**Background**

Schools teach programming with robots that pupils build themselves. We make educational building kits and want one for pupils of eight and over. It is a modular block robot kit that builds a small car with a gripping arm, steered from a wired hand controller that senses tilt. Afterwards the same pieces must build other robots.

**Goals**

- Pupils build and take apart the robot by hand, without tools, from few kinds of block.
- The arm picks up a load 20 mm square, 40 mm high and up to 30 g from the floor, and sets it down elsewhere.
- The car drives at 0.25 m/s or more, and drives straight and turns with its load on a clean desk.
- A joint that a pupil forces round by hand survives.
- The controller senses tilt and has one push input. Programs are loaded over USB.
- Pupils can see the electronics.

**Constraints**

- 20,000 kits a year, in the middle price range. Cost matters, but less than surviving years of lessons.
- Supply is 4.5 V from AA cells. They are reached only with a tool, and the fastener stays on its cover. A single reversed cell must make no contact. One switch stops all movement.
- The built car, arm lowered and controller unplugged, fits a space 300 mm long, 150 mm wide and 160 mm high.
- At most 600 g with cells and controller.
- Dry indoor use. EN 71-1 and EN IEC 62115 apply.
- We have moulding presses, a toolroom, plastic welding, printing and packing lines. Regular suppliers cover electronics, harnesses, motors, springs, pressed, turned, cast and sintered metal, rubber, foam and cartons.

---

**What the loads come to**

I budget 495 g for car, cells and controller. With 30 g in the jaws that is at most 5.2 N on the floor before ballast.

The arm is worst when stretched level. I estimate 77 g of hand and jaw about 100 mm from the lift axis and 35 g of upper arm at about 40 mm. The load hangs at 135 mm. 9.81 × (0.030 × 0.135 + 0.077 × 0.10 + 0.035 × 0.04) = 0.13 N m.

**A grid that fits the space**

1. *Blocks on a 10 mm pitch.* The basic piece is a half block of 20 × 20 × 10 mm, and a full cube measures 20 mm. Perforated strips with screws would need tools. A 15 mm pitch would be easier to handle, but it scales the 265 mm car to about 400 mm, and only 300 is allowed.

2. *Square hollow studs.* A stud is 7.05 mm square and 5.5 mm high, and grips in a 7.00 mm cell. In a half block each cell also has a window in a neighbouring face. The window is 7.1 mm wide, so it only passes the stud on and the cell grips. Four kinds of half block differ only in their studs.

**Driving with a heavy nose**

3. *Two driven rear wheels and a skid.* A castor would drag less, but it adds a swivel and a wheel that serve no other build. The skid is an ordinary wedge block. The axle lies under the battery box, so the cells load the tyres. With the loaded arm raised I estimate 2.08 N on the tyres and 3.12 N on the skid. A turn of 250 mm radius would then need a tyre friction of 0.85, probably too much for a polished desk. Six steel plates in the tray under the box add 64 g, or 0.63 N, over the axle: 0.85 × 2.08 / (2.08 + 0.63) = 0.65.

4. *Wheel drives of 70 × 20 × 20 mm.* The motor can is 18.6 mm long, and the housing is 17.4 mm wide inside, so the motor cannot lie across it. It lies lengthwise and drives through a crown gear. Stages of 8:34, 10:34 and 10:32 give 46:1, which turns 6,500 rpm into 140 rpm. On 41 mm wheels that is 0.30 m/s. If the skid carried the whole 5.8 N, ballast included, at a friction of 0.3, each wheel would need 1.75 N × 20.5 mm / 2 = 18 mN m. The drive is rated at 25.

**An arm from one kind of joint**

5. *Three equal servo blocks for lift, wrist and one moving jaw.* A second moving jaw needs a fourth servo. Its 22 g at about 100 mm adds 0.02 N m, and the lift servo is rated at 0.14. So the jaw closes against a fixed one. The car drives 22 mm forward to bring the load between them. The jaw meets a 20 mm load at 50° of its 55° range. At rated torque it presses with 0.14 N m / 35 mm = 4 N. At a friction of 0.2 the two faces hold 1.6 N, against a load of 0.3 N.

6. *A 50 mm upper arm and a 90 mm hand.* With the arm 28° above level and the hand square to it, the fixed jaw's lowest corner just reaches the floor.

7. *Each joint is a yoke.* A driven block and an idler block turn on opposite ends of a 20 × 30 × 30 mm case, so the link is held on both sides. Overall width is 60 mm, which stays on the grid.

**Torque inside a 20 mm case**

8. *Four gear stages on two shared shafts.* 8:60, 10:41, 12:39 and 8:30 give 375:1. The motor stalls at 1.07 mN m; with 72% efficiency the output stalls at 0.29 N m. The last wheel then carries 0.29 N m / 6 mm = 48 N on a tooth. On 3.8 mm of face at module 0.4 and a form factor of about 0.3 that is 105 MPa, too much for nylon. The last three gears are 42CrMo4 steel, and the first is nylon.

9. *A slip coupling between the link and the gears.* Two sprung noses on the acetal driven block sit in a hub with 24 notches. Each presses with 17 N at full lift: 2 × 17 N × tan(50° + 11°) × 7.3 mm = 0.45 N m. The motor cannot slip it, but a pupil's hand can.

**Power and electronics that pupils handle**

10. *Three AA cells in a plug-on box.* The lid hooks in at one end and has a captive M2 screw at the other. At each cell's plus end, plastic lips stand about 0.6 mm in front of the contact. A pip reaches past them, and the flat end of a reversed cell does not. A 3 A slide switch cuts the battery and so stops all five motors; USB feeds only the logic. A 2 A resettable fuse lies under the switch, soldered between it and the plus contact. On the main board it would leave the battery lead ahead of it unguarded, and a short there can burn a child.

11. *One base for board and battery.* The ABS mount carries the 60 × 70 mm board under a clear polycarbonate cover, with the battery deck behind it. Tongues in the cover let a fingertip reach the buttons. The battery and motor plugs differ, so neither fits the other's socket.

12. *Clear sensor blocks.* The lamp and the tilt sensor each sit in the same kind of cup. The push switch has a longer one, with a key that carries a stud.

13. *Leads run outside, unclipped.* That suits rebuilding. The jaw's lead has a slack loop beside the wrist so that the arm can stretch.

**How the pieces are made**

- Blocks, cases, wheels, mount and battery box: injection moulded ABS, clear for the servo's body and base. 46 half blocks a kit make 920,000 a year, which pays for steel moulds. Cells in the edges need side slides, and deep walls have 0.52° of draft.
- Board cover and sensor housings: moulded clear polycarbonate.
- Drive gears: acetal and nylon. Driven blocks: acetal. First servo gears: nylon. Couplings and wheel adapters: glass-filled nylon.
- Steel gears: 180,000 a year, moulded from powder and sintered. The output shaft is tapped afterwards.
- Battery contacts: stamped phosphor bronze, nickel plated. Springs: coiled steel wire.
- Ballast plates: stamped from 3 mm steel sheet, zinc plated.
- Lead grommets: TPE, moulded onto the lead.
- Boards: FR4, machine placed.
- Bought: motors, potentiometers, switches, battery fuse, connectors, pins, screws, inserts, cells and tyre rings.

**Order of assembly**

1. Servo: press the motor into the body, fit the potentiometer, solder the board, and lay in the grommet. Fit the pin, stack the gears and put on the cover. Screw the idler to the base and close the case with four screws. Add the coupling and snap on the driven block.
2. Drive: lay the gear train and motor in the lower half, close with three screws, then push in adapter and wheel.
3. Battery box: solder the fuse between plus contact and switch. Insert, contacts and switch go in, and the wiring cover is welded over switch and wires. Cells and lid follow.
4. Sensor blocks: fit the boards and weld the lids. The push key snaps in last.
5. Glue the ballast plates into the mount's tray, screw on the main board and snap on its cover.
6. The pupil plugs on nose, skid, drives, battery, tower and arm, then the leads.

For service, the servo and drive cases unscrew, but the gears on the servo's potentiometer shaft stay there, as the last one is bonded to it. To change cells, the block bridge over the battery lid comes off first, an inconvenience I accept for a stiff tower.

**Check against the brief**

- Building without tools: missed at the arm, to be tested elsewhere. I estimate 20 to 30 N to pull most studs, but about 55 N for a servo's foot stud and 83 N for a whole yoke, which is hard for small hands. The servo's foot studs, and its driven and idler blocks, must grip less; how much less has to be found with eight-year-olds, and the arm may sit looser. Whether it still holds together when stretched level with 30 g has to be tried as well.
- Few kinds of block: met, with four half blocks, a cube and a wedge.
- Lifting 30 g: to be tested. The lift servo needs 0.13 N m against 0.14 rated and 0.29 at stall. The margin is thin and rests on estimated masses.
- Speed: met at the rated 140 rpm, 0.30 m/s; on tired cells to be tested.
- Driving straight with the load: to be tested. With the ballast I estimate a needed tyre friction of 0.35 with the arm raised, and 0.5 with it lowered at the load.
- Turning with the load: to be tested on a polished desk, as it still needs about 0.65 at a 250 mm radius with the ballast in. On the spot each tyre pushes 1.02 N forwards and 0.47 N sideways under a load of 1.36 N, which needs about 0.83. That is probably too much, so programs must turn in arcs, or the skid needs a slicker foot. With the loaded arm stretched level even straight driving needs about 0.75, so the wheels may slip. The car must carry with its arm raised.
- Forced joints: the arm's joints slip at about 0.45 N m, to be tested. The wheels have no such coupling, so a pupil who turns one by hand drives its gears backwards; that is to be tested too.
- Tilt, push input and USB: the push switch and the USB socket are drawn. The accelerometer, controller chip and board buttons aren't in the model yet; they must be placed, and sensing and program loading tried.
- Visible electronics: met. Grey cases would hide the servo boards, so the servo's body and base are clear ABS. The motor's press fit in it is to be tested.
- 4.5 V, tool access, captive screw, reversed cell and single switch: met.
- Size: met, about 265 × 121 × 138 mm including leads.
- Mass: to be weighed with the ballast in. I estimate 495 + 64 = 559 g, which leaves 41 g.
- EN 71-1 and EN IEC 62115: to be tested. The servo bridge chip's temperature after a stall, and the battery box's round a tripped fuse, must be measured first.
- Years of lessons: not shown. Wear of studs, cells, slip couplings, gears and motor brushes has to be measured over repeated builds and runs, and the buyer must be asked how many years to expect.
- Price: not costed. Pieces, moulds and assembly must be priced at 20,000 kits a year before release.

**Stiff studs at the arm**

In the model below the servo's foot studs, driven block and idler block still grip in full. The easier grip holds up its release, as do the electronics still to be placed.

design.py (build123d, millimetres) builds the pieces and their assembly, and ends with product, the parts list, where each made piece names the folder of its shop programs. Its other words: bodies: what moves as one, the first standing still; joins: how the copies of a body hold; joints: a tree, each at 0 in the pose drawn; stops: copies that meet at the end of a range; couples: gears, screws, belts and cables; followers: pushed along until they touch; rolls: how it runs on the floor; cables: drawn only; order: each copy with the way it comes from, and how far; show: about six seconds of the product at work; along: threaded on before the wire is fixed; limbs: a latch, tab or flap that bends as part of its piece; yearly: how many are made in a year; spec: the ratings, loads, sizes and flows of such a product; drives: what moves each axis; tools: tool points with their payload. Part 1 of 3:

FILE: design.py
import math
from functools import cache

from build123d import *


# ---- Block system
P = 10  # connector pitch
HALF = P / 2
WALL = 1.5
EDGE = 0.4  # radius on a block's edges
SOCKET = P - 2 * WALL
SOCKET_MOUTH, WINDOW_DEPTH = 7.1, 1.6
SOCKET_DEPTH = HALF + SOCKET_MOUTH / 2  # a cell's floor lies flush with the window in its side
GROOVE_W, GROOVE_D, GROOVE_PITCH = 1.2, 0.8, 2.4
TIGHT = 0.04  # interference of the servo motor's seat and the wheel adapter's taper
STUD_TIGHT = 0.05  # studs and sockets are precision moulded
STUD, STUD_H, STUD_BORE, STUD_LAND = SOCKET + STUD_TIGHT, 5.5, 3, 3.2
CLOSED_EASE = 0.02  # the mount's cells with no window in their walls give less, and are wider by this
LEAD_IN = 0.3
WEDGE_LAND = 0.8
DRAFT = 0.52  # degrees
GATE_ROOM = 0.5  # before a gate's scar on a face that runs or seats
BACKLASH, SHIFT = 0.2, 0.4  # of a gear pair and on its pinion, in modules

# ---- Servo block: output axis z, head toward +y, idler on -z
SERVO_FOOT, SERVO_END = -2 * P, 15
FOOT_STUD_H = 8
RIB, RIB_D = 1.2, 2
RIB_ROWS = ((-18.8, -10.6), (-9.4, -0.6), (0.6, 8.8))
BASE_TOP, DECK_TOP, DECK_UNDER, ROOF = -13, 0.4, -0.8, 13.6
RIB_COLUMNS = ((BASE_TOP, -8.6), (-7.4, DECK_UNDER), (DECK_TOP, ROOF))
ROOM_X, ROOM_Y = (-6.8, 6.8), (-18.6, 6.8)
FOOT_SCREWS = [(x, -17.4) for x in (-6.2, 6.2)]
HEAD_SCREWS = [(x, 6.2) for x, _ in FOOT_SCREWS]  # driven from the cover, as the idler lies over them
SERVO_SCREWS, SCREW_SEAT = FOOT_SCREWS + HEAD_SCREWS, SERVO_END - 1.1
LEAD_X, CORE, PAD_PITCH = 1.3, 1.1, 1.7  # a flat lead of three cores
GROMMET_NECK, GROMMET_H, GROMMET_FLANGE = 5.2, 4, (5.4, 6.7)
SERVO_STAGES = ((0.2, 8, 60), (0.3, 10, 41), (0.3, 12, 39), (0.4, 8, 30))  # module, pinion, wheel: 375:1
SERVO_LAYERS = ((0.9, 2.4), (2.9, 4.9), (5.3, 7.9), (8.3, 12.1))  # faces of the four wheels
OUTPUT_SHIFT = -0.28  # of the output wheel, which fills the centres of the stages before it
FIRST_CENTRES, CENTRES = (module * (small + large) / 2 for module, small, large in SERVO_STAGES[:2])  # the last three stages span the same two shafts
MOTOR_Y = -CENTRES - FIRST_CENTRES
GEAR_PIN, GEAR_PIN_L, GEAR_PIN_FOOT, GEAR_PIN_BOSS, RUN = 1.5, 16, -1.6, 4.4, 0.05
POT, POT_H, POT_BUSH, POT_JOURNAL, POT_SHAFT, POT_FLAT = 9, 4.5, 4, 2.6, 2, 0.3  # its steel shaft is the lower journal of the output gear
POT_PLAY = 0.08  # of its flatted end in that gear, filled with retaining compound
POT_LEGS = [(-4, y) for y in (-2.5, 0, 2.5)]
SERVO_MOTOR_SIZE = (10, 8, 12)  # M10 can: across, over the flats, long
SERVO_BOARD_Z, SERVO_BOARD_T, SERVO_BOARD_X, SERVO_BOARD_Y = -10.6, 0.8, (-6.3, 6.3), (-9.8, 4.2)
SERVO_LEAD_PADS, SERVO_MOTOR_PADS = [(LEAD_X + k * PAD_PITCH, 2.6) for k in (-1, 0, 1)], [(-4.8, -8.4), (4.8, -8.4)]
LEAD_Z = SERVO_BOARD_Z - CORE / 2  # the lead runs straight out along the board's underside
SHAFT, SHAFT_FLATS, SHAFT_SHOULDER, SHAFT_TOP = 5, 3.6, 15.8, 19.1
SHAFT_THREAD, SHAFT_TAP_DRILL, SHAFT_TAPPED, SHAFT_DRILLED = 2, 1.6, 5, 6  # M2
COLLAR, COLLAR_FOOT, COLLAR_TOP, COLLAR_PLAY = 7.4, SERVO_LAYERS[3][1] + 0.2, SHAFT_SHOULDER - 0.2, 0.08  # the output's bearing in the cover
STOP_R, STOP_LUG, STOP_SWING, STOP_GROOVE = 5.3, 20, 113, 1  # radius, half the lug's and half the groove's angle (186 degrees of travel), depth
COUPLING, COUPLING_LIP, NOTCHES = 15, 0.7, 24
DETENT_D, DETENT_PRELOAD, DETENT_TIP, DETENT_FLANK = 0.4, 0.07, 0.8, 50  # 17 N a nose at full lift: it clicks round at about 0.45 N m
LEAF_SPAN, LEAF_T, LEAF_H, LEAF_SLOT = 16, 1.2, 3.2, 0.8  # of the driven block's two acetal springs
IDLER_BOSS, SKIRT_H, SPIGOT, SPIGOT_END = 9, 3, 4.8, -17.3
PILOT = {1.4: 1.15, 1.7: 1.4, 2.2: 1.8}  # mouths of the holes for screws that form their own thread

# ---- Drive unit: axle along y through the origin, motor toward -x
DRIVE_X, DRIVE_WALL, CHANNEL = (-6 * P, P), 1.3, 3
DRIVE_STAGES = ((0.4, 8, 34), (0.4, 10, 34), (0.5, 10, 32))  # module, pinion, wheel: 46:1
SPUR_X = -DRIVE_STAGES[2][0] * sum(DRIVE_STAGES[2][1:]) / 2
CROWN_X = SPUR_X - DRIVE_STAGES[1][0] * sum(DRIVE_STAGES[1][1:]) / 2
DRIVE_PIN, HUB_END, JOURNAL, AXLE, HEX, HEX_DEPTH = 1.5, 7.5, 5.8, 6.5, 3.3, 8
DRIVE_MOTOR_X, DRIVE_MOTOR_SIZE, DRIVE_TAG = -30.5, (15.5, 12, 18.6), 1.8  # 030 can
DRIVE_SCREWS, DRIVE_SEAT = ((-53, -5.4), (-27, 5.6), (6.3, -4.5)), -2.2
DRIVE_STUDS = ((-55, HALF), (-HALF, -HALF))
WHEEL_R, WHEEL_W, TYRE_AT, TYRE_CORD, DISH = 20.5, 8.5, 4.5, 3, 16.4
WHEEL_OUT = 20.5  # inner face from the middle of the drive

# ---- Board mount and cover: x from the mount's front, z from its underside
MOUNT_L, MOUNT_W, DECK_X = 11 * P, 8 * P, 7 * P
POST_T, POST_TOP, POST_IN, POSTS = 1.4, 15, 24.5, ((0, 17), (46, 62))
CATCHES, CATCH_Z, BARB = ((3, 10), (52, 59)), (11.6, 13.6), 0.4
CATCH_W, CATCH_SLIT = 5, 0.7  # each catch is a tongue, which 2 N of a fingertip presses out of its window
COVER_X, COVER_W, COVER_TOP, COVER_WALL = (1.5, 66), 77, 25, 1.3
BOARD_X, BOARD_W, BOARD_Z, BOARD_T = (3.5, 63.5), 70, 15, 1.6
BOARD_SCREWS = [(x, y) for x in (7, 60) for y in (-31.5, 31.5)]
BOARD_HOLE = 2.5  # clears those 2.2 screws in their moulded bosses
PIN_PITCH = 2.54
HEADERS = ((16.3, -26, 0), (16.3 + 4 * PIN_PITCH, -26, 0), (52, -19.5, 90), (51, 27, 90))  # two servo and two sensor banks: x, y, turn
PORTS = ((0, 0), (0, 1), (0, 2), (2, 0), (2, 1), (3, 1), (3, 3))  # bank and port of each plug
BATTERY_SOCKET, MOTOR_SOCKETS = (51.5, -30.5), ((27.5, 31), (39, 31))  # JST XH; JST PH, left and right: neither plug fits the other's socket
XH_PITCH, XH_Y, PH_PITCH = 2.5, -0.5, 2  # the XH's body stands off its pins
MOTOR_BAY_X, MOTOR_BAY_Y, MOTOR_BAY_FLOOR = (20, 45), 24, 20  # room for two fingertips at the motor plugs
USB_X, USB_BAY = 38.5, 12
BUTTONS = ((21, 3), (30, 12), (30, -6), (39, 3), (13, 22))  # four user buttons and reset
BUTTON_H, TONGUE_W, TONGUE = 3.8, 5, (-2, 9)
BOARD_PROPS = [(30, 3), (7, -17), (7, 17), (42, -17), (34, 24)]
BALLAST, BALLAST_Y = (16.6, 27.4, 3), 14.6  # three steel plates lie in each half of the battery deck's tray, over the axle

# ---- Battery box: origin under its middle
BOX_W, BOX_L, BOX_H, BOX_WALL, BOX_AT = 48, 68, 2 * P, 1.3, (94, 4, 2 * P)
BOX_STUDS = ((-19, -19), (11, 21))
CELL_PITCH, CELL_D, CELL_L, CELL_Z = 15, 14.3, 50.3, 8.5  # AA (IEC LR6)
CONTACT_T, CONTACT_W, CONTACT_H, CONTACT_Z, SPRING_L, SPRING_D, SPRING_WIRE = 0.4, 12, 10, 3, 4.2, 5.5, 0.5
DIMPLE_D, DIMPLE_H, DIMPLE_Y = 3, 0.3, CELL_Z - CONTACT_Z  # on each cell's axis: it meets the pip, or centres the spring
CONTACT_BARB, CONTACT_BARB_Y, SLOT_TOP, SLOT_LIP = 0.5, (2, 4.2, 4.8), 11.5, 1
CELL_BAY = (-32.5, -32.5 + 2 * CONTACT_T + DIMPLE_H + CELL_L + SPRING_L)
LID_SCREW, LID_SCREW_D, LID_SCREW_L, LID_THREAD_L, LID_SEAT, LID_BOSS, LID_BOSS_H = (0, 29.3), 2, 7.5, 3, 18.2, 6.4, 1.8  # a captive M2 screw
INSERT_D, INSERT_L, INSERT_Z = 3, 4, 13.8
HOOKS, HOOK_W, HOOK_Z, HOOK_PLAY = [(-CELL_PITCH, 0), (CELL_PITCH, 0)], 8, (15.3, 16.6), 0.2  # on the lid's far end
WIRING_Z, WIRING_T, WIRE, WIRE_GAP, WIRE_LANE = 17.4, 1.2, 1.2, 0.9, -CELL_PITCH / 2  # underside and thickness of the wiring cover, and its pinch on the wires
SWITCH_AT, BOX_EXIT = (13.5, 28.6), -19.5
SWITCH_SIZE, SWITCH_PITCH, SWITCH_KNOB, SWITCH_THROW = (12.7, 6.6, 6.4), 4.7, 3.8, 2.2  # SS12D10

# ---- Sensor blocks: mouth toward +z
CUP_ROOM, LIP_H = 17, 1.5
SENSOR_BOARD, SENSOR_BOARD_T, LEDGE = 16.4, 1.2, 1.8
JACK, JACK_PITCH, JACK_WINDOW = (9, 6, 3.7), 1.5, 12  # JST ZH, four ways, side entry: wide, deep, high; the window leaves room for a fingernail on each side of the plug
DOME_D, DOME_H = 9, 10.7
SWITCH_CUP_L, SWITCH_BOARD_Y, SWITCH_BOARD_L, SWITCH_JACK_Z = 3 * P, 6.6, 26.8, -6.5
KEY_L, KEY_GAP, KEY_STUD = 9.7, 1.3, (HALF, HALF)
KEY_GUIDE_H, KEY_PLAY, KEY_STEM, KEY_BUSH_H = 8, 0.15, 3.1, 1.3
KEY_HOOK_X, KEY_HOOK_Y, KEY_HOOK_W, KEY_BARB = (4.4, 5.5), -2.2, 3, 0.55  # one of two hooks, half a turn apart
TACT_Z, TACT_AXIS, TACT_STEM, TACT_TRAVEL = 9.5, 4, 1.5, 0.25  # face of the tact switch, its axis above the board, its stem and stroke
TACT_PLAY = 0.45  # the key's free play: this and the gap left at the end of the stroke both exceed the 0.3 by which the stack varies
KEY_STEM_AT = (0, SWITCH_BOARD_Y - SENSOR_BOARD_T - TACT_AXIS)
KEY_TRAVEL = TACT_PLAY + TACT_TRAVEL

# ---- Layout and pose
FLOOR = 4 * P  # underside of the mount above the skid's edge
AXLE_X, AXLE_Z, DRIVE_Y = 9 * P, -2 * P, 3 * P
SKID_X = -3 * P + LEAD_IN  # front end of the skid's edge
RAKE = math.degrees(math.asin((WHEEL_R - FLOOR - AXLE_Z) / (AXLE_X - SKID_X)))  # the wheels tip the car onto that end, which puts more of its weight on the tyres
LIFT_AT, ARM_L, ARM_ANGLE = (-3 * P, 0, 3 * P), 5 * P, 28
JAW_AT, JAW_ANGLE, JAW_SHUT = (P, 2 * P, -5 * P), 21, 55
JAW_TIP = (2 * P, 3 * P)  # the edge of the jaw's wedge, beside and below the axis; it closes on the fixed jaw
JAW_GRIP = math.degrees(math.acos((P - JAW_AT[1]) / math.hypot(*JAW_TIP)) - math.atan2(JAW_TIP[1], JAW_TIP[0]))  # where that edge meets a 20 mm load
LOAD_X, LOAD_Y, APPROACH = -128, 0.05, 22  # the load stands in the mouth of the open jaws; the car drives on until it is between the wedge and the fixed jaw
CONTROLLER_AT, CONTROLLER_TURN = (232, 23, 153), (-15, -12, -30)

X, Y, Z = Vector(1, 0, 0), Vector(0, 1, 0), Vector(0, 0, 1)
ADD, CUT, APART = Mode.ADD, Mode.SUBTRACT, Mode.PRIVATE
PINWHEEL = ((-HALF, HALF, -X, -Y), (HALF, HALF, Y, -X), (HALF, -HALF, X, Y), (-HALF, -HALF, -Y, X))  # cell, its open edge, its inner side


# ---------------------------------------------------------------- features
def place(at, face=Z, up=Y):
    """The place at a point whose z is face and whose y is up."""
    return Plane(origin=at, x_dir=up.cross(face), z_dir=face).location


def about(size, middle=0):
    return middle - size / 2, middle + size / 2


def brick(xs, ys, zs, mode=ADD, spots=((0, 0),)):
    """A box between two limits on each axis, repeated at each spot."""
    with Locations(*spots), Locations(tuple(sum(pair) / 2 for pair in (xs, ys, zs))):
        Box(*(abs(b - a) for a, b in (xs, ys, zs)), mode=mode)


def pull(sketch, zs, mode=ADD, draft=0):
    """Extrudes a plan from the first height to the second, narrowing by the draft."""
    if zs[1] > zs[0] or not draft:
        return extrude(Pos(0, 0, zs[0]) * sketch, zs[1] - zs[0], dir=Z, taper=draft, mode=mode)
    upward = extrude(Pos(0, 0, -zs[0]) * sketch, zs[0] - zs[1], dir=Z, taper=draft, mode=APART)
    return mirror(upward, Plane.XY, mode=mode)


def post(d, zs, spots=((0, 0),), mode=ADD, draft=0):
    """Round bosses or holes along z, of diameter d at the first height."""
    with BuildSketch(mode=APART) as plan:
        with Locations(*spots):
            Circle(d / 2)
    return pull(plan.sketch, zs, mode, draft)


def pad(xs, ys, zs, r=0, mode=ADD, draft=0, spots=((0, 0),)):
    """Rectangular pads or pockets along z, of that size at the first height."""
    with BuildSketch(mode=APART) as plan:
        with Locations(*spots), Locations((sum(xs) / 2, sum(ys) / 2)):
            Rectangle(abs(xs[1] - xs[0]), abs(ys[1] - ys[0]))
        if r:
            fillet(plan.vertices(), r)
    return pull(plan.sketch, zs, mode, draft)


def lead_in(d, z, way, spots=((0, 0),)):
    """Chamfers the mouth of a bore at height z; the bore runs that way from it."""
    post(d + 2 * LEAD_IN, (z, z + way * LEAD_IN), spots, CUT, 45)


def flatted(d, flats, square=False):
    """A circle with two flats square to y, or with four."""
    with BuildSketch(mode=APART) as plan:
        Circle(d / 2)
        Rectangle(flats if square else 2 * d, flats, mode=Mode.INTERSECT)
    return plan.sketch


def sector(radii, half_angle, turns=(90,)):
    with BuildSketch(mode=APART) as plan:
        for turn in turns:
            at = lambda r, a: (r * math.cos(math.radians(turn + a)), r * math.sin(math.radians(turn + a)))
            with BuildLine():
                for r, a in zip(radii, (half_angle, -half_angle)):
                    ThreePointArc(at(r, -half_angle), at(r, 0), at(r, half_angle))
                    Line(at(radii[0], a), at(radii[1], a))
            make_face()
    return plan.sketch


@cache
def socket_core(turns, depth, ease):
    """The room of a socket along z, with three grooves in the sides at these angles. A cell narrows to its size; a window in a wall has no draft, and passes the stud on to the cell behind it, which grips."""
    size, draft = SOCKET_MOUTH + ease, 0 if depth < STUD_H else DRAFT
    with BuildPart(mode=APART) as core:
        pad(about(size), about(size), (0, depth), draft=draft)
        brick(about(SOCKET + ease), about(SOCKET + ease), (0, depth))
        for turn in turns:
            with BuildSketch():
                with Locations(Rot(0, 0, turn) * Pos(size / 2, 0)), GridLocations(1, GROOVE_PITCH, 1, 3):
                    Rectangle(2 * GROOVE_D, GROOVE_W)
            extrude(amount=depth, taper=draft)
    return core.part.solid()


def socket(at, out, grooved=(), depth=SOCKET_DEPTH, ease=0):
    """The room of a square socket in the face at a point, grooved in the sides named."""
    plane = Plane(origin=at, x_dir=grooved[0] if grooved else Y if out.X else X, z_dir=-out)
    return plane.location * socket_core(tuple(round(math.degrees(math.atan2(side.dot(plane.y_dir), side.dot(plane.x_dir)))) for side in grooved), depth, ease)


@cache
def stud_peg(length):
    with BuildPart(mode=APART) as peg:
        root = STUD + 2 * (length - STUD_LAND) * math.tan(math.radians(DRAFT))
        pad(about(root), about(root), (0, length - STUD_LAND), draft=DRAFT)
        extrude(peg.faces().sort_by(Axis.Z)[-1], STUD_LAND)
        chamfer(peg.edges().group_by(Axis.Z)[-1], LEAD_IN)
        pad(about(STUD_BORE), about(STUD_BORE), (length, 0), mode=CUT, draft=DRAFT)
    return peg.part.solid()


def stud(at, out, length=STUD_H):
    """A hollow square stud on the face at a point: a drafted root, a straight land that grips, and a lead-in."""
    return Plane(origin=at, x_dir=Y if out.X else X, z_dir=out).location * stud_peg(length)


@cache
def involute(module, count, shift):
    """Outline of a 20 degree spur gear with a tooth on +x."""
    pressure, pitch_r = math.radians(20), module * count / 2
    base_r, root_r = pitch_r * math.cos(pressure), pitch_r - module * (1.25 - shift)
    tip_r = pitch_r + module * (1 + shift - (0.15 if shift > 0 else 0))  # a pinion's tips are shortened to keep a land
    inv = lambda a: math.tan(a) - a
    half = lambda r: (math.pi / 2 + 2 * shift * math.tan(pressure) - BACKLASH / 2) / count + inv(pressure) - inv(math.acos(min(base_r / r, 1)))
    low_r, step = max(base_r, root_r), 2 * math.pi / count
    flank = [(r, half(r)) for r in (low_r, (low_r + tip_r) / 2, tip_r)]
    edges = []
    for k in range(count):
        at = lambda r, a: (r * math.cos(a + k * step), r * math.sin(a + k * step))
        for side in (-1, 1):
            edges.append(Edge.make_three_point_arc(*(at(r, side * a) for r, a in flank)))
            if root_r < low_r:
                edges.append(Edge.make_line(at(root_r, side * half(low_r)), at(low_r, side * half(low_r))))
        edges += [Edge.make_line(at(tip_r, -half(tip_r)), at(tip_r, half(tip_r))), Edge.make_line(at(root_r, half(low_r)), at(root_r, step - half(low_r)))]
    return Face(Wire(edges))


def pinion(stage, zs):
    pull(involute(stage[0], stage[1], SHIFT), zs)


def gear_wheel(stage, zs, shift=-SHIFT):
    pull(involute(stage[0], stage[2], shift), zs)


# ---------------------------------------------------------------- blocks
def edge_windows():
    return {tuple(out): [socket(Vector(x, y, 0) + out * HALF, out, (inner,), WINDOW_DEPTH)] for x, y, out, inner in PINWHEEL}


@cache
def half_body(one_side=False):
    """20 x 20 x 10: each of four cells opens to one large face and to one edge."""
    with BuildPart(mode=APART) as body:
        Box(2 * P, 2 * P, P)
        fillet(body.edges(), EDGE)
        faces = [Z if one_side or x * y < 0 else -Z for x, y, *_ in PINWHEEL]
        add([socket(Vector(x, y, 0) + face * HALF, face, (-out, inner)) for face, (x, y, out, inner) in zip(faces, PINWHEEL)], mode=CUT)
        add(sum(edge_windows().values(), []), mode=CUT)
    return body.part


def edge_stud(way=1):
    return stud((-HALF * way, P * way, 0), Y * way)


def face_stud(way=1):
    return stud((HALF * way, HALF * way, HALF), Z)


def make_grey_half():
    with BuildPart() as block:
        add([half_body(), face_stud()])
    return block.part


def make_navy_half():
    with BuildPart() as block:
        add([half_body(), face_stud(), face_stud(-1)])
    return block.part


def make_aqua_half():
    with BuildPart() as block:
        add([half_body(), edge_stud()])
    return block.part


def make_blue_half():
    with BuildPart() as block:
        add([half_body(), edge_stud(), edge_stud(-1)])
    return block.part


def cube_side_cores():
    """Each side has a whole cell at the stud's end, and a window into a cell of the open end."""
    return {tuple(out): [socket(out * P - along * HALF + Z * HALF, out, (along, -Z)), socket(out * P + along * HALF - Z * HALF, out, (-along, Z), WINDOW_DEPTH)] for out, along in ((-Y, X), (X, Y), (Y, -X), (-X, -Y))}


def make_cube():
    with BuildPart() as cube:
        Box(2 * P, 2 * P, 2 * P)
        fillet(cube.edges(), EDGE)
        add([socket((x, y, -P), -Z, (-out, inner)) for x, y, out, inner in PINWHEEL], mode=CUT)
        add(sum(cube_side_cores().values(), []), mode=CUT)
        add([socket((-HALF * way, HALF * way, P), Z, (X * way, -Y * way), WINDOW_DEPTH) for way in (1, -1)], mode=CUT)
        add(stud((HALF, HALF, P), Z))
    return cube.part


@cache
def wedge_cores(out):
    """From each square face: one socket, and two pockets that end a wall short of the slope."""
    with BuildPart(mode=APART) as cores:
        add([socket((x, P, HALF) if out == "back" else (x, -HALF, -P), Y if out == "back" else -Z) for x in (-HALF, HALF)])
        with BuildSketch(Plane.YZ):
            Polygon((-P + WALL, -P), (P, -P), (P, P - WALL), align=None)
        extrude(amount=P, both=True, mode=Mode.INTERSECT)
        add(socket((-HALF, P, -HALF), Y, (X, Z)) if out == "back" else socket((HALF, HALF, -P), -Z, (-X, -Y)))
    return cores.part


def make_wedge():
    with BuildPart() as wedge:
        with BuildSketch(Plane.YZ):
            Polygon((-P, -P), (P, -P), (P, P), (P - WEDGE_LAND, P), (-P, -P + WEDGE_LAND), align=None)
        extrude(amount=P, both=True)
        fillet(wedge.edges(), LEAD_IN)
        add([wedge_cores("back"), wedge_cores("under")], mode=CUT)
        add(stud((-HALF, HALF, -P), -Z))
    return wedge.part


# ---------------------------------------------------------------- servo block
@cache
def servo_room(inset=0):
    """Plan of the room in the case, between the four screw columns."""
    with BuildSketch(mode=APART) as room:
        with Locations((0, sum(ROOM_Y) / 2)):
            Rectangle(ROOM_X[1] - ROOM_X[0] - 2 * inset, ROOM_Y[1] - ROOM_Y[0] - 2 * inset)
        with Locations(*SERVO_SCREWS):
            Circle(1.75 + inset, mode=CUT)
    return room.sketch


def servo_slice(zs):
    """A length of the case's outline, with the notch in which the lead can lie along the head."""
    pad(about(2 * P), (SERVO_FOOT, P), zs, EDGE)
    brick(about(3, LEAD_X + 1), (P - 1, P), zs, CUT)


def side_pockets(column, sides=(1, -1), rows=RIB_ROWS):
    for side in sides:
        for row in rows:
            brick((side * (P - RIB_D), side * P), row, column, CUT)


def head_pockets(column, spans=((ROOM_X[0], -RIB / 2), (RIB / 2, ROOM_X[1]))):
    for span in spans:
        brick(span, (P - RIB_D, P), column, CUT)


def locating_lugs(zs, y):
    brick(about(1), about(3, y), zs, spots=[(side * (ROOM_X[1] - 0.55), 0) for side in (1, -1)])


def make_servo_base():
    with BuildPart() as base:
        servo_slice((-SERVO_END, BASE_TOP))
        pull(servo_room(1.1), (BASE_TOP, BASE_TOP - 0.8), CUT)
        post(3, (BASE_TOP - 0.8, DECK_UNDER - SERVO_MOTOR_SIZE[2] - 0.05), [(0, MOTOR_Y)])  # keeps the motor in its seat
        locating_lugs((BASE_TOP, BASE_TOP + 1.2), -4)
        brick(about(1.2), about(2), (BASE_TOP - 0.8, BASE_TOP + 2.4), spots=[(side * (SERVO_MOTOR_SIZE[0] / 2 + 0.62), MOTOR_Y) for side in (1, -1)])  # steady the motor's tail
        post(1.8, (BASE_TOP - 0.8, SERVO_BOARD_Z - 0.02), [(-4.2, -4.9), (4.4, -1)])  # back the board and its potentiometer
        post(IDLER_BOSS, (-SERVO_END, -2 * P + 0.2), draft=DRAFT)
        post(6.7, (BASE_TOP, SPIGOT_END - 0.2), mode=CUT, draft=DRAFT)
        post(SPIGOT + 0.2, (-2 * P, SPIGOT_END), mode=CUT)
        lead_in(SPIGOT + 0.2, -2 * P + 0.2, 1)
        post(1.6, (-SERVO_END, BASE_TOP), FOOT_SCREWS, CUT)
        post(3, (-SERVO_END, -SCREW_SEAT), FOOT_SCREWS, CUT)
        post(3.2, (-SERVO_END, -SERVO_END - 2.8), HEAD_SCREWS)
        post(PILOT[1.4], (BASE_TOP, BASE_TOP - 3.8), HEAD_SCREWS, CUT, DRAFT)
        post(1.6, (-SERVO_END, -SERVO_END + 0.3), [(0, MOTOR_Y)], CUT)
    return base.part


def make_servo_body():
    seat, gear_seat = (DECK_UNDER, DECK_UNDER - 3), SERVO_LAYERS[0][0] - 0.05
    mouth = (seat[1], seat[1] + LEAD_IN)
    with BuildPart(mode=APART) as flare:  # leads the motor into its seat, as far as the walls allow
        pull(Pos(0, MOTOR_Y) * flatted(*(size - TIGHT + 2 * LEAD_IN for size in SERVO_MOTOR_SIZE[:2])), mouth, draft=45)
        pull(servo_room(0.1), mouth, Mode.INTERSECT)
    with BuildPart() as body:
        servo_slice((BASE_TOP, DECK_TOP))
        pull(servo_room(), (BASE_TOP, DECK_UNDER), CUT, DRAFT)
        side_pockets(RIB_COLUMNS[0])
        side_pockets(RIB_COLUMNS[1], (1,), RIB_ROWS[::2])
        side_pockets(RIB_COLUMNS[1], (-1,), RIB_ROWS[1:])
        head_pockets(RIB_COLUMNS[0], (ROOM_X,))
        head_pockets(RIB_COLUMNS[1], ((RIB / 2, ROOM_X[1]),))
        for side, y in ((1, -HALF), (-1, -P - HALF)):
            add(stud((side * P, y, -HALF), X * side))
            brick((side * (P - RIB_D), side * P), about(STUD_BORE - 0.2, y), about(STUD_BORE - 0.2, -HALF), CUT)
        add([stud((-HALF, P, -HALF), Y), stud((HALF, SERVO_FOOT, -HALF), -Y, FOOT_STUD_H)])
        brick(about(GROMMET_NECK, LEAD_X), (ROOM_Y[1] - 0.5, P), (BASE_TOP, BASE_TOP + GROMMET_H), CUT)
        # seats of motor, pin and potentiometer under the deck
        brick(ROOM_X, (ROOM_Y[0], -9), seat)
        brick(about(3.6), (-9, -POT / 2), seat)
        brick(about(POT + 2), about(POT + 2), seat)
        brick(about(POT + 0.04), about(POT + 0.04), seat, CUT)
        pad(about(POT + 0.04 + 2 * LEAD_IN), about(POT + 0.04 + 2 * LEAD_IN), mouth, mode=CUT, draft=45)
        pull(Pos(0, MOTOR_Y) * flatted(*(size - TIGHT for size in SERVO_MOTOR_SIZE[:2])), seat, CUT)
        add(flare.part, mode=CUT)
        post(3.6, (DECK_UNDER, DECK_TOP), [(0, MOTOR_Y)], CUT)
        post(POT_BUSH + 0.02, (DECK_UNDER, DECK_TOP), mode=CUT)  # takes the output's side load off the potentiometer's case
        lead_in(POT_BUSH + 0.02, DECK_UNDER, 1)
        post(3.6, (DECK_TOP, gear_seat), [(0, -CENTRES)])  # the first gear runs on it, with its gate's scar clear of the deck
        post(GEAR_PIN - 0.02, (gear_seat, GEAR_PIN_FOOT), [(0, -CENTRES)], CUT)
        lead_in(GEAR_PIN - 0.02, gear_seat, -1, [(0, -CENTRES)])
        locating_lugs((DECK_TOP, DECK_TOP + 1.2), -13.6)
        brick(about(4), (ROOM_Y[1] - 1.05, ROOM_Y[1] - 0.05), (DECK_TOP, DECK_TOP + 1.2))
        post(1.7, (BASE_TOP, DECK_TOP), SERVO_SCREWS, CUT, DRAFT)
    return body.part


def make_servo_cover():
    pin = [(0, -CENTRES)]
    with BuildPart() as cover:
        servo_slice((DECK_TOP, SERVO_END))
        pull(servo_room(), (DECK_TOP, ROOF), CUT, DRAFT)
        side_pockets(RIB_COLUMNS[2])
        head_pockets(RIB_COLUMNS[2])
        add(stud((-HALF, SERVO_FOOT, HALF), -Y, FOOT_STUD_H))
        # the output's bearing and the seat of the gear pin
        post(13, (SERVO_END, COLLAR_TOP))
        post(COLLAR, (COLLAR_FOOT, ROOF))
        for zs in ((COLLAR_FOOT, ROOF), (SERVO_END, COLLAR_TOP)):
            post(GEAR_PIN_BOSS, zs, pin)
        # the ends of a groove round the bearing, and of a rib between them, stop the output gear's lug
        pull(sector((COLLAR / 2, STOP_R + 0.3), STOP_SWING), (ROOF, ROOF + STOP_GROOVE), CUT)
        pull(sector((COLLAR / 2 - 0.2, STOP_R + 0.3), 180 - STOP_SWING, (-90,)), (COLLAR_FOOT, ROOF))
        post(SHAFT + COLLAR_PLAY, (COLLAR_FOOT, COLLAR_TOP), mode=CUT)
        lead_in(SHAFT + COLLAR_PLAY, COLLAR_FOOT, 1)
        post(GEAR_PIN + 0.02, (COLLAR_FOOT, GEAR_PIN_FOOT + GEAR_PIN_L + 0.2), pin, CUT)
        lead_in(GEAR_PIN + 0.02, COLLAR_FOOT, 1, pin)
        post(PILOT[1.4], (DECK_TOP, DECK_TOP + 6.5), FOOT_SCREWS, CUT, DRAFT)
        post(1.7, (DECK_TOP, SCREW_SEAT), HEAD_SCREWS, CUT, DRAFT)
        post(3, (SCREW_SEAT, SERVO_END), HEAD_SCREWS, CUT)
    return cover.part


def compound_gear(stage, end, bore):
    """A wheel and the pinion of the next stage."""
    layer = SERVO_LAYERS[stage]
    with BuildPart() as gear:
        gear_wheel(SERVO_STAGES[stage], layer)
        pinion(SERVO_STAGES[stage + 1], (layer[1], end))
        post(bore + RUN, (layer[0], end), mode=CUT)
        lead_in(bore + RUN, layer[0], 1)
    return gear.part


def make_first_gear():
    return compound_gear(0, SERVO_LAYERS[2][0] - 0.1, GEAR_PIN)


def make_second_gear():
    return compound_gear(1, SERVO_LAYERS[3][0] - 0.1, POT_SHAFT)


def make_third_gear():
    return compound_gear(2, COLLAR_FOOT - 0.1, GEAR_PIN)


def d_shaft(d, zs, mode=ADD, draft=0):
    """The potentiometer's shaft end with its flat."""
    with BuildSketch(mode=APART) as plan:
        Circle(d / 2)
        with Locations((0, d - POT_FLAT)):
            Rectangle(d, d, mode=CUT)
    pull(plan.sketch, zs, mode, draft)


def make_output_gear():
    """Steel, as are the two gears before it: at stall a tooth carries 48 N."""
    low, top = SERVO_LAYERS[3]
    with BuildPart() as gear:
        gear_wheel(SERVO_STAGES[3], (low, top), OUTPUT_SHIFT)
        with BuildSketch(Plane.XY.offset(low)):
            Circle(4.2)
            Circle(2.2, mode=CUT)
        extrude(amount=top - low - 1.4, taper=DRAFT, mode=CUT)
        post(COLLAR - 0.4, (top, COLLAR_FOOT - 0.1))
        post(SHAFT, (top, SHAFT_SHOULDER))
        pull(flatted(SHAFT, SHAFT_FLATS, True), (SHAFT_SHOULDER, SHAFT_TOP - LEAD_IN))
        pull(flatted(SHAFT, SHAFT_FLATS, True), (SHAFT_TOP - LEAD_IN, SHAFT_TOP), draft=30)
        pull(sector((COLLAR / 2 + 0.15, STOP_R), STOP_LUG), (top, ROOF + STOP_GROOVE - 0.2))
        d_shaft(POT_SHAFT + POT_PLAY, (low, low + 3.2), CUT)
        lead_in(POT_SHAFT + POT_PLAY, low, 1)
        post(SHAFT_TAP_DRILL, (SHAFT_TOP, SHAFT_TOP - SHAFT_DRILLED), mode=CUT)
        post(SHAFT_THREAD, (SHAFT_TOP, SHAFT_TOP - SHAFT_TAPPED), mode=CUT)
    return gear.part


def detents(count, lift=0, deeper=0):
    """Plan of the noses round the coupling's rim. Their notches hold them lifted, and are deeper, so that they seat on both flanks."""
    tip, rim = COUPLING / 2 - DETENT_D + lift, COUPLING / 2 + 0.2
    side = [(r, DETENT_TIP / 2 + (r - tip) / math.tan(math.radians(DETENT_FLANK))) for r in (tip - deeper, rim)]
    with BuildSketch(mode=APART) as plan:
        with PolarLocations(0, count):
            Polygon(*[(r, -w) for r, w in side], *side[::-1], align=None)
    return plan.sketch


def make_coupling():
    """A notched hub under a lip: the driven block snaps over the lip, and clicks round from notch to notch when it is forced."""
    low, lip = 2 * P - COUPLING_LIP - LEAF_H, 2 * P - COUPLING_LIP
    with BuildPart() as coupling:
        post(COUPLING, (low, lip))
        pull(detents(NOTCHES, DETENT_PRELOAD, 0.15), (low, lip), CUT)
        post(COUPLING, (lip, 2 * P), draft=30)
        post(7.6, (SHAFT_SHOULDER, low))
        pull(sector((3.8, 5.7), 35, (45, 135, 225, 315)), (low, low + 2.4), CUT)
        pull(flatted(SHAFT + 0.02, SHAFT_FLATS + 0.02, True), (SHAFT_SHOULDER, SHAFT_TOP), CUT)
        pull(flatted(SHAFT + 2 * LEAD_IN, SHAFT_FLATS + 2 * LEAD_IN, True), (SHAFT_SHOULDER, SHAFT_SHOULDER + LEAD_IN), CUT, 45)
        post(SHAFT_THREAD + 0.2, (SHAFT_TOP, 2 * P), mode=CUT)
    return coupling.part


def make_driven_block():
    leaves, room = (-HALF - LEAF_SLOT, -HALF - LEAF_SLOT - LEAF_H), COUPLING + 0.15
    with BuildPart() as block:
        add([half_body(True), edge_stud()])
        # two leaves, each with a nose, span between end walls that centre the coupling
        pad(about(room + 2 * LEAF_T), about(LEAF_SPAN + 2 * WALL), (-HALF, leaves[1]), 1.2, draft=DRAFT)
        pad(about(room), about(LEAF_SPAN), (leaves[1], -HALF), mode=CUT, draft=DRAFT)
        brick(about(2 * P), about(LEAF_SPAN), (-HALF, leaves[0]), CUT)
        pull(detents(2), leaves)
        brick(about(2), about((LEAF_SPAN - room) / 2), (-HALF, -HALF - LEAF_H), spots=[(0, way * (LEAF_SPAN + room) / 4) for way in (1, -1)])
        post(6.6, (-HALF, -HALF + 2.9))
        post(4.3, (-HALF, -HALF + 1.8), mode=CUT)  # for the head of the coupling's screw
        post(8.6, (-HALF, -HALF + GATE_ROOM), mode=CUT)  # for the scar of the coupling's gate
    return block.part


def make_idler_block():
    skirt, spigot_end = (-HALF, -HALF - SKIRT_H), -2.5 * P - SPIGOT_END
    with BuildPart() as block:
        add([half_body(True), edge_stud()])
        post(IDLER_BOSS + 3, skirt)
        post(IDLER_BOSS + 0.15, skirt, mode=CUT)
        lead_in(IDLER_BOSS + 0.15, skirt[1], 1)
        post(SPIGOT, (spigot_end, -HALF + 4.4))
        post(PILOT[2.2], (spigot_end, spigot_end + 6.6), mode=CUT, draft=DRAFT)
    return block.part


def flat_lead(ys, mode=ADD):
    """A length of the servo's lead, where it lies in the grommet."""
    with BuildSketch(Plane.XZ.offset(-ys[0]), mode=APART) as section:
        with Locations((0, LEAD_Z - BASE_TOP)):
            SlotOverall(3 * CORE, CORE)
    return extrude(section.sketch, ys[1] - ys[0], dir=Y, mode=mode)


def make_grommet():
    """It is moulded onto the lead and bonds to it; its flange inside the case takes every pull."""
    with BuildPart() as grommet:
        brick(about(GROMMET_NECK), (GROMMET_FLANGE[1], P), (0, GROMMET_H))
        brick(about(GROMMET_NECK + 1), GROMMET_FLANGE, (0, GROMMET_H + 2))
        pad(about(GROMMET_NECK + 1), (P - RIB_D, P + 2), (0, GROMMET_H), 0.6)
        flat_lead((0, 2 * P), CUT)
    return grommet.part


def bare_board(xs, ys, t, holes=(), r=1):
    with BuildPart() as board:
        pad(xs, ys, (0, t), r)
        for d, spots in holes:
            post(d, (0, t), spots, CUT)
    return board.part


def make_servo_board():
    return bare_board(SERVO_BOARD_X, SERVO_BOARD_Y, SERVO_BOARD_T, [(0.8, POT_LEGS + SERVO_LEAD_PADS + SERVO_MOTOR_PADS)])


def motor_can(size, boss, shaft, tags):
    """A flat brushed motor, its front face on z = 0."""
    with BuildPart() as can:
        pull(flatted(*size[:2]), (-size[2], 0))
        chamfer(can.edges().group_by(Axis.Z)[-1], LEAD_IN)
        post(boss, (0, 0.6))
        post(shaft + RUN, (0.6, 1 - size[2]), mode=CUT)
        brick(about(1), about(0.3), (-size[2] - 0.8, -size[2]), spots=tags)
    return can.part


def motor_rotor(size, shaft, stage, zs):
    """The motor's shaft, with the brass pinion that it is sold with."""
    with BuildPart() as rotor:
        post(shaft, (1.1 - size[2], zs[1]))
        pinion(stage, zs)
    return rotor.part


def make_servo_motor():
    return motor_can(SERVO_MOTOR_SIZE, 3.5, 1, [(-3, 0), (3, 0)])


def make_servo_rotor():
    return motor_rotor(SERVO_MOTOR_SIZE, 1, SERVO_STAGES[0], (1.4, 3.4))


def make_potentiometer():
    with BuildPart() as pot:
        brick(about(POT), about(POT), (DECK_UNDER - POT_H, DECK_UNDER))
        post(POT_BUSH, (DECK_UNDER, DECK_TOP))
        post(POT_JOURNAL + RUN, (DECK_TOP, DECK_UNDER - 3), mode=CUT)
        post(0.7, (DECK_UNDER - POT_H, SERVO_BOARD_Z - 0.6), POT_LEGS)
    return pot.part


def make_wiper_shaft():
    tip = SERVO_LAYERS[3][0] + 3
    with BuildPart() as shaft:
        post(POT_JOURNAL, (DECK_UNDER - 2.95, SERVO_LAYERS[1][0] - 0.05))
        post(POT_SHAFT, (0, SERVO_LAYERS[3][0]))
        d_shaft(POT_SHAFT, (SERVO_LAYERS[3][0], tip - LEAD_IN))
        d_shaft(POT_SHAFT, (tip - LEAD_IN, tip), draft=30)
    return shaft.part


# ---------------------------------------------------------------- drive unit and wheel
def along_x(sketch, xs, mode):
    extrude(Plane.YZ.offset(xs[0]) * sketch, xs[1] - xs[0], dir=X, mode=mode)


def along_y(d, x, ys, mode):
    with Locations((x, sum(ys) / 2, 0)):
        Cylinder(d / 2, ys[1] - ys[0], rotation=(90, 0, 0), mode=mode)


def drive_half(way):
    """What both halves of the housing have; way is 1 above the seam and -1 below."""
    inner, floor = P - DRIVE_WALL, way * (P - DRIVE_WALL)
    nose, rear = DRIVE_X[0] + CHANNEL + DRIVE_WALL, DRIVE_MOTOR_X - DRIVE_MOTOR_SIZE[2]
    with BuildPart(mode=APART) as motor_bay:
        along_x(flatted(DRIVE_MOTOR_SIZE[0] + 0.04, DRIVE_MOTOR_SIZE[1]), (rear - 1, DRIVE_MOTOR_X + 1), ADD)
        pad((rear - 0.1, DRIVE_MOTOR_X + 0.1), about(2 * P), (0, floor), mode=Mode.INTERSECT, draft=DRAFT)
    with BuildPart(mode=APART) as half:
        pad(DRIVE_X, about(2 * P), (0, way * P), 0.6, draft=DRAFT)
        fillet(half.edges().group_by(Axis.Z)[-(way > 0)], EDGE)
        pad((DRIVE_X[0] + DRIVE_WALL, inner), about(2 * inner), (0, floor), mode=CUT, draft=DRAFT)
        brick((DRIVE_X[0] + 0.5, nose), about(2 * inner), (0, way * (CHANNEL / 2 + DRIVE_WALL)))
        pad((DRIVE_X[0] + 0.5, nose), about(2 * inner + 1), (floor, 0), draft=DRAFT)
        brick((DRIVE_X[0], DRIVE_X[0] + CHANNEL), about(2 * P), about(CHANNEL), CUT)  # the lead's groove
        brick((DRIVE_X[0], nose + 1), about(2.8), about(1.2), CUT)  # the halves pinch the motor's wires
        # cradles and end stops of the motor, and pedestals of the gear pins
        for xs in ((DRIVE_MOTOR_X - 1.2, DRIVE_MOTOR_X + 1.2), (rear - 1.2, rear + 1.2)):
            pad(xs, about(2 * inner + 1), (floor, 0), draft=DRAFT)
        add(motor_bay.part, mode=CUT)
        along_x(flatted(4.1, 5), (DRIVE_MOTOR_X, DRIVE_MOTOR_X + 2), CUT)
        brick((rear - 2, rear), about(9), about(6), CUT)
        pad(about(3.4), about(2), (floor, 0), draft=DRAFT, spots=[(x, side * (HUB_END + 1.1)) for x in (SPUR_X, CROWN_X) for side in (1, -1)])
        # webs that tie the screw bosses to the walls
        for x, y in DRIVE_SCREWS[:2]:
            pad(about(3, x), (y, math.copysign(inner + 0.5, y)), (floor, 0), draft=DRAFT)
        for (x, y), end in zip(DRIVE_SCREWS[::2], (nose - 0.5, inner + 0.5)):
            pad((x, end), about(3, y), (floor, 0), draft=DRAFT)
        for x in (SPUR_X, CROWN_X):
            along_y(DRIVE_PIN, x, about(18.1), CUT)
        along_y(4.2, SPUR_X, (HUB_END, HUB_END + GATE_ROOM), CUT)  # for the scar of the spur gear's gate
        along_y(JOURNAL + 0.2, 0, about(2 * P), CUT)
    return half.part


def make_drive_top():
    with BuildPart() as top:
        add(drive_half(1))
        post(4.4, (P - DRIVE_WALL, 0), DRIVE_SCREWS, draft=DRAFT)
        post(3.2, (0, -0.8), DRIVE_SCREWS)  # spigots that locate the halves
        post(PILOT[1.7], (-0.8, 6.8), DRIVE_SCREWS, CUT, DRAFT)
        add([stud((x, y, P), Z) for x, y in DRIVE_STUDS])
    return top.part


def make_drive_bottom():
    with BuildPart() as bottom:
        add(drive_half(-1))
        post(5.6, (DRIVE_WALL - P, 0), DRIVE_SCREWS, draft=DRAFT)
        post(3.3, (0, -0.9), DRIVE_SCREWS, CUT)
        lead_in(3.3, 0, -1, DRIVE_SCREWS)
        post(1.9, (0, DRIVE_SEAT), DRIVE_SCREWS, CUT)
        post(3.7, (-P, DRIVE_SEAT), DRIVE_SCREWS, CUT, DRAFT)
    return bottom.part


def make_drive_motor():
    return motor_can(DRIVE_MOTOR_SIZE, 4, 1.5, [(0, -DRIVE_TAG), (0, DRIVE_TAG)])


def make_drive_rotor():
    return motor_rotor(DRIVE_MOTOR_SIZE, 1.5, DRIVE_STAGES[0], (2.5, 5.2))


def make_capacitor():
    """A ceramic disc whose legs lie on the motor's tags."""
    with BuildPart() as capacitor:
        legs = [(0, way * (DRIVE_TAG + 0.35)) for way in (1, -1)]
        post(5, (-3.6, -2), [(5, 0)])
        brick((0.1, 5), about(0.4), (-3, -2.6), spots=legs)
        brick((0.1, 0.5), about(0.4), (-3, -0.2), spots=legs)
    return capacitor.part


CROWN_R = DRIVE_STAGES[0][0] * DRIVE_STAGES[0][2] / 2
CROWN_ROOT = -DRIVE_STAGES[0][0] * (DRIVE_STAGES[0][1] / 2 + SHIFT + 1.1)
CROWN_HUB = about(2 * HUB_END, -0.15)  # in full mesh its back lies on the pedestal, which takes the teeth's thrust
SPUR_FACE, AXLE_FACE = (-1, 1.8), (2.6, 7.2)


def make_crown_gear():
    module, _, count = DRIVE_STAGES[0]
    flank, high = math.tan(math.radians(20)), 1.95 * module
    root_w = module * (math.pi / 2 + 2.2 * flank) - 0.15
    with BuildPart(mode=APART) as tooth:
        with BuildSketch(Plane.YZ.offset(CROWN_R)):
            Polygon((-root_w / 2, 0), (root_w / 2, 0), (root_w / 2 - high * flank, high), (high * flank - root_w / 2, high), align=None)
        extrude(amount=0.4, both=True)
    with BuildPart() as gear:
        post(2 * CROWN_R + 0.9, (CROWN_ROOT - 1.2, CROWN_ROOT))
        with Locations((0, 0, CROWN_ROOT)), PolarLocations(0, count):
            add(tooth.part)
        pinion(DRIVE_STAGES[1], (CROWN_ROOT, SPUR_FACE[1] + 0.4))
        post(3.4, (CROWN_ROOT - 1.2, CROWN_HUB[0]), draft=DRAFT)
        post(3.2, (SPUR_FACE[1] + 0.4, CROWN_HUB[1]), draft=DRAFT)
        post(DRIVE_PIN + RUN, CROWN_HUB, mode=CUT)
        lead_in(DRIVE_PIN + RUN, CROWN_HUB[0], 1)
    return gear.part


def make_spur_gear():
    with BuildPart() as gear:
        gear_wheel(DRIVE_STAGES[1], SPUR_FACE)
        pinion(DRIVE_STAGES[2], (SPUR_FACE[1], HUB_END))
        post(2.9, (SPUR_FACE[0], -HUB_END), draft=DRAFT)
        post(DRIVE_PIN + RUN, about(2 * HUB_END), mode=CUT)
        lead_in(DRIVE_PIN + RUN, -HUB_END, 1)
    return gear.part


def hexagon(flats):
    with BuildSketch(mode=APART) as plan:
        RegularPolygon(flats / 2, 6, major_radius=False)
    return plan.sketch


def make_axle_gear():
    """It takes the wheel adapter from either side."""
    shoulder = P - DRIVE_WALL - 0.2
    with BuildPart() as gear:
        gear_wheel(DRIVE_STAGES[2], AXLE_FACE)
        with BuildSketch(Plane.XY.offset(AXLE_FACE[1])):
            Circle(5.8)
            Circle(AXLE / 2, mode=CUT)
        extrude(amount=-2.8, mode=CUT)
        post(AXLE, (AXLE_FACE[0], -shoulder), draft=DRAFT)
        post(AXLE, (AXLE_FACE[1], shoulder))
        post(JOURNAL, about(2 * P))
        for end in (P, -P):
            pull(hexagon(HEX + 0.1), (end, end - math.copysign(HEX_DEPTH, end)), CUT, DRAFT)
            pull(hexagon(HEX + 0.1 + 2 * LEAD_IN), (end, end - math.copysign(2 * LEAD_IN, end)), CUT, 30)
    return gear.part


def make_wheel_adapter():
    """From the drive's side face on z = 0 out to the wheel."""
    reach = WHEEL_OUT - P
    with BuildPart() as adapter:
        pull(hexagon(HEX + 0.1 + TIGHT), (0, 1 - HEX_DEPTH), draft=DRAFT)
        chamfer(adapter.edges().group_by(Axis.Z)[0], LEAD_IN)
        post(JOURNAL - 0.2, (0, 0.4))
        post(7.4, (reach - WALL, 0.4), draft=DRAFT)
        post(11, (reach - WALL, reach))
        add(stud((0, 0, reach), Z))
        post(STUD_BORE - 0.1, (reach, 2), mode=CUT, draft=DRAFT)
    return adapter.part

def make_wheel():
    rim, face = WHEEL_R - TYRE_CORD / 2, WHEEL_W - 1.4
    with BuildPart() as wheel:
        with BuildSketch(Plane.XZ) as section:
            Polygon((0, 0), (rim, 0), (rim, WHEEL_W), (DISH / 2, WHEEL_W), (DISH / 2 - 0.8, WHEEL_W - 1.3), (0, WHEEL_W - 1.3), align=None)
            fillet(section.vertices().group_by(Axis.X)[-1].sort_by(Axis.Y)[-1], 2.3)
            fillet(section.vertices().group_by(Axis.X)[-1].sort_by(Axis.Y)[0], 0.8)
            with Locations((rim, TYRE_AT)):
                Circle(TYRE_CORD / 2, mode=CUT)
        revolve(axis=Axis.Z)
        post(2, (WHEEL_W - 1.3, WHEEL_W - 1.6), mode=CUT)
        with BuildSketch(Plane.XZ):  # the hollow back
            Polygon((6.2, 0), (rim - 2.9, 0), (rim - 3, face), (DISH / 2 + 1.4, face), (DISH / 2 + 0.6, face - 1.3), (6.3, face - 1.3), align=None)
        revolve(axis=Axis.Z, mode=CUT)
        with BuildSketch(Plane.YZ.offset(5.5), mode=APART) as rib:
            Polygon((-0.5, 1), (0.5, 1), (0.6, face), (-0.6, face), align=None)
        web = extrude(rib.sketch, rim - 8, mode=APART)
        with PolarLocations(0, 6):
            add(web)
        add(socket((0, 0, 0), -Z, depth=STUD_H + 0.2), mode=CUT)
    return wheel.part


def make_tyre():
    with BuildPart() as tyre:
        Torus(WHEEL_R - TYRE_CORD / 2, TYRE_CORD / 2)
    return tyre.part


# ---------------------------------------------------------------- board mount, main board and cover
COLUMNS = [HALF + k * P for k in range(MOUNT_L // P)]
ROWS = [HALF + k * P - MOUNT_W / 2 for k in range(MOUNT_W // P)]


def beside(value, values, axis):
    """The sides of a cell on which it has neighbours."""
    return tuple(axis * way for way in (1, -1) if value + way * P in values)


def mount_side_cores():
    """Windows into the lower cells, and the whole upper cells."""
    cores = {tuple(out): [socket((x, y, HALF), out, beside(y, ROWS, Y), WINDOW_DEPTH) for y in ROWS] for out, x in ((-X, 0), (X, MOUNT_L))}
    for out in (Y, -Y):
        y = out.Y * MOUNT_W / 2
        cores[tuple(out)] = [socket((x, y, HALF), out, beside(x, COLUMNS, X), WINDOW_DEPTH) for x in COLUMNS[1:]]
        cores[tuple(out)] += [socket((x, y, P + HALF), out, beside(x, COLUMNS[7:], X)) for x in COLUMNS[7:]]
    return cores


def make_board_mount():
    side = MOUNT_W / 2
    with BuildPart() as mount:
        with BuildSketch(Plane.XZ):
            Polygon((0, 0), (MOUNT_L, 0), (MOUNT_L, 2 * P), (DECK_X + 0.1, 2 * P), (DECK_X, P), (0, P), align=None)
        extrude(amount=side, both=True)
        fillet(mount.edges().group_by(Axis.Z)[0] + mount.edges().filter_by(Plane.XY).group_by(Axis.Z)[-1], EDGE)
        for way in (1, -1):
            for xs in POSTS:
                pad(xs, (way * (side - POST_T), way * side), (P, POST_TOP), draft=DRAFT)
            pad((0, POST_T), (way * POST_IN, way * side), (P, POST_TOP), draft=DRAFT)
            for xs in CATCHES:
                brick(xs, (way * (side - POST_T), way * side), CATCH_Z, CUT)
        post(5, (P, BOARD_Z), BOARD_SCREWS + BOARD_PROPS, draft=DRAFT)
        post(PILOT[2.2], (BOARD_Z, P - 0.5), BOARD_SCREWS, CUT, DRAFT)
        post(2.4, (BOARD_Z, P), BOARD_PROPS, CUT, DRAFT)
        # the underside: two rows of sockets along each side, one across each end, and pockets between ribs
        pad(about(18.6), about(17.8), (0, SOCKET_DEPTH), mode=CUT, draft=DRAFT, spots=[(x, y) for x in (20.8, 40.6, 60.4) for y in (-9.6, 9.6)])
        pad((71.1, 98.5), about(17.8), (0, SOCKET_DEPTH), mode=CUT, draft=DRAFT, spots=[(0, -9.6), (0, 9.6)])
        # the battery deck: a tray between two rows of sockets
        pad((81.5, 98.5), about(27.8), (2 * P, P), mode=CUT, draft=DRAFT, spots=[(0, -14.6), (0, 14.6)])
        cells = [socket((x, y, 0), -Z, beside(x, COLUMNS, X) if abs(y) > 3 * P else ()) for x in COLUMNS for y in ROWS if abs(y) > 3 * P or x in (COLUMNS[0], COLUMNS[-1])]
        cells += [socket((x, y, 0), -Z, ease=CLOSED_EASE) for x in COLUMNS[1:-1] for y in (ROWS[1], ROWS[-2])]
        cells += [socket((x, y, 2 * P), Z, ease=CLOSED_EASE) for x in (COLUMNS[7], COLUMNS[-1]) for y in ROWS[1:-1]]
        add(cells, mode=CUT)
        add(sum(mount_side_cores().values(), []), mode=CUT)
        add([socket((x, y, 2 * P), Z, (), WINDOW_DEPTH) for x in COLUMNS[7::2] for y in (ROWS[0], ROWS[-1])], mode=CUT)
    return mount.part


def make_ballast_plate():
    with BuildPart() as plate:
        pad(about(BALLAST[0]), about(BALLAST[1]), (0, BALLAST[2]), 1)
    return plate.part


def header_pins(x, y, turn):
    """Four ports of three pins: signal, plus, ground."""
    return [[tuple((Pos(x, y) * Rot(0, 0, turn) * Pos((port - 1.5) * PIN_PITCH, (1 - pin) * PIN_PITCH)).position)[:2] for pin in range(3)] for port in range(4)]


def socket_pins(spot, pitch):
    return [(x, spot[1]) for x in about(pitch, spot[0])]


def make_main_board():
    pins = [pin for header in HEADERS for port in header_pins(*header) for pin in port]
    return bare_board(BOARD_X, about(BOARD_W), BOARD_T, [(BOARD_HOLE, BOARD_SCREWS), (1, pins), (1, socket_pins(BATTERY_SOCKET, XH_PITCH)), (0.75, [pin for spot in MOTOR_SOCKETS for pin in socket_pins(spot, PH_PITCH)])], 2)


@cache
def cover_room():
    wall, roof = COVER_WALL, COVER_TOP - COVER_WALL
    with BuildPart(mode=APART) as room:
        pad((COVER_X[0] + wall, COVER_X[1] - wall), about(COVER_W - 2 * wall), (P, roof), 0.5, draft=DRAFT)
        pad(about(USB_BAY + 2 * WALL, USB_X), (-COVER_W / 2, -BOARD_W / 2 - 0.1), (roof, P), mode=CUT, draft=DRAFT)
    return room.part


def make_board_cover():
    side, roof, board_top = COVER_W / 2, COVER_TOP - COVER_WALL, BOARD_Z + BOARD_T
    through = (roof, COVER_TOP)
    with BuildPart() as cover:
        pad(COVER_X, about(COVER_W), (P, COVER_TOP), 1)
        fillet(cover.edges().group_by(Axis.Z)[-1], 0.9)
        brick(about(USB_BAY, USB_X), (-side, -BOARD_W / 2 - 1.7), (P, COVER_TOP), CUT)
        add(cover_room(), mode=CUT)
        brick(about(USB_BAY, USB_X), (-side, -BOARD_W / 2), about(8.7, board_top + 2), CUT)  # takes the grip of a USB mini-B plug, 10.6 x 8.5
        brick((0, COVER_X[0] + 2), about(2 * POST_IN), (P, POST_TOP + 0.5), CUT)
        # ribs that reach over the board's edge
        pad(about(WALL), about(3.4), (roof, board_top + 0.1), draft=DRAFT, spots=[(x, way * (side - 2.4)) for x in (23.5, 26.5) for way in (1, -1)])
        pad(about(2.2, COVER_X[0] + 1.8), about(WALL), (roof, board_top + 0.1), draft=DRAFT, spots=[(0, y) for y in (-21, -11, 11, 21)])
        for way in (1, -1):
            for xs in CATCHES:
                middle, crest = sum(xs) / 2, side + 0.1 + BARB
                brick(about(CATCH_SLIT), (way * (side - 2 * COVER_WALL), way * side), (P, roof), CUT, [(x, 0) for x in about(CATCH_W + CATCH_SLIT, middle)])
                with BuildSketch(Plane.YZ.offset(middle - CATCH_W / 2)):
                    Polygon(*[(way * y, z) for y, z in ((side, CATCH_Z[0] + 0.1), (crest, CATCH_Z[1] - 0.5), (crest, CATCH_Z[1] - 0.05), (side, CATCH_Z[1] - 0.05))][::way], align=None)
                extrude(amount=CATCH_W, dir=X)
        for x, y, turn in HEADERS:
            brick(*(about(4 * PIN_PITCH + 1, x), about(3 * PIN_PITCH + 1, y)) if turn == 0 else (about(3 * PIN_PITCH + 1, x), about(4 * PIN_PITCH + 1, y)), through, CUT)
        brick(about(10.4), about(7, XH_Y), through, CUT, [BATTERY_SOCKET])
        brick(MOTOR_BAY_X, (MOTOR_BAY_Y, side), (MOTOR_BAY_FLOOR, COVER_TOP), CUT)
        # a springy tongue with a plunger over each button
        brick(about(TONGUE_W + 2), (TONGUE[0] - 1, TONGUE[1]), through, CUT, BUTTONS)
        brick(about(TONGUE_W), TONGUE, through, ADD, BUTTONS)
        post(2.2, (roof, board_top + BUTTON_H + 0.2), BUTTONS, draft=DRAFT)
    return cover.part


def make_pin_header():
    with BuildPart() as header:
        brick(about(4 * PIN_PITCH - 0.04), about(3 * PIN_PITCH), (0, 2.5))
        brick(about(0.64), about(0.64), (-3, 8.4), spots=sum(header_pins(0, 0, 0), []))
    return header.part


def make_lead_plug():
    with BuildPart() as plug:
        brick(about(2.5), about(3 * PIN_PITCH), (0, 14))
        brick(about(0.62), about(0.62), (0, 6.5), CUT, [(0, k * PIN_PITCH) for k in (-1, 0, 1)])
        brick(about(1.9), about(7), (11, 14), CUT)
    return plug.part


def make_power_socket():
    """JST PH, two ways, with its keyway."""
    with BuildPart() as housing:
        brick(about(5.9), about(4.5), (0, 6))
        brick(about(4.8), about(3.2), (1.2, 6), CUT)
        brick(about(1.4), (-2.25, 0), (2, 6), CUT)
        brick(about(0.5), about(0.5), (-3, 0), spots=socket_pins((0, 0), PH_PITCH))
    return housing.part


def make_power_plug():
    with BuildPart() as plug:
        brick(about(4.82), about(3.22), (1.2, 6))
        brick(about(5.8), about(4.2), (6, 8))
        brick(about(1.2), (-2.1, 0), (2.5, 6))
        post(1.5, (8, 5), socket_pins((0, 0), PH_PITCH), CUT)
    return plug.part
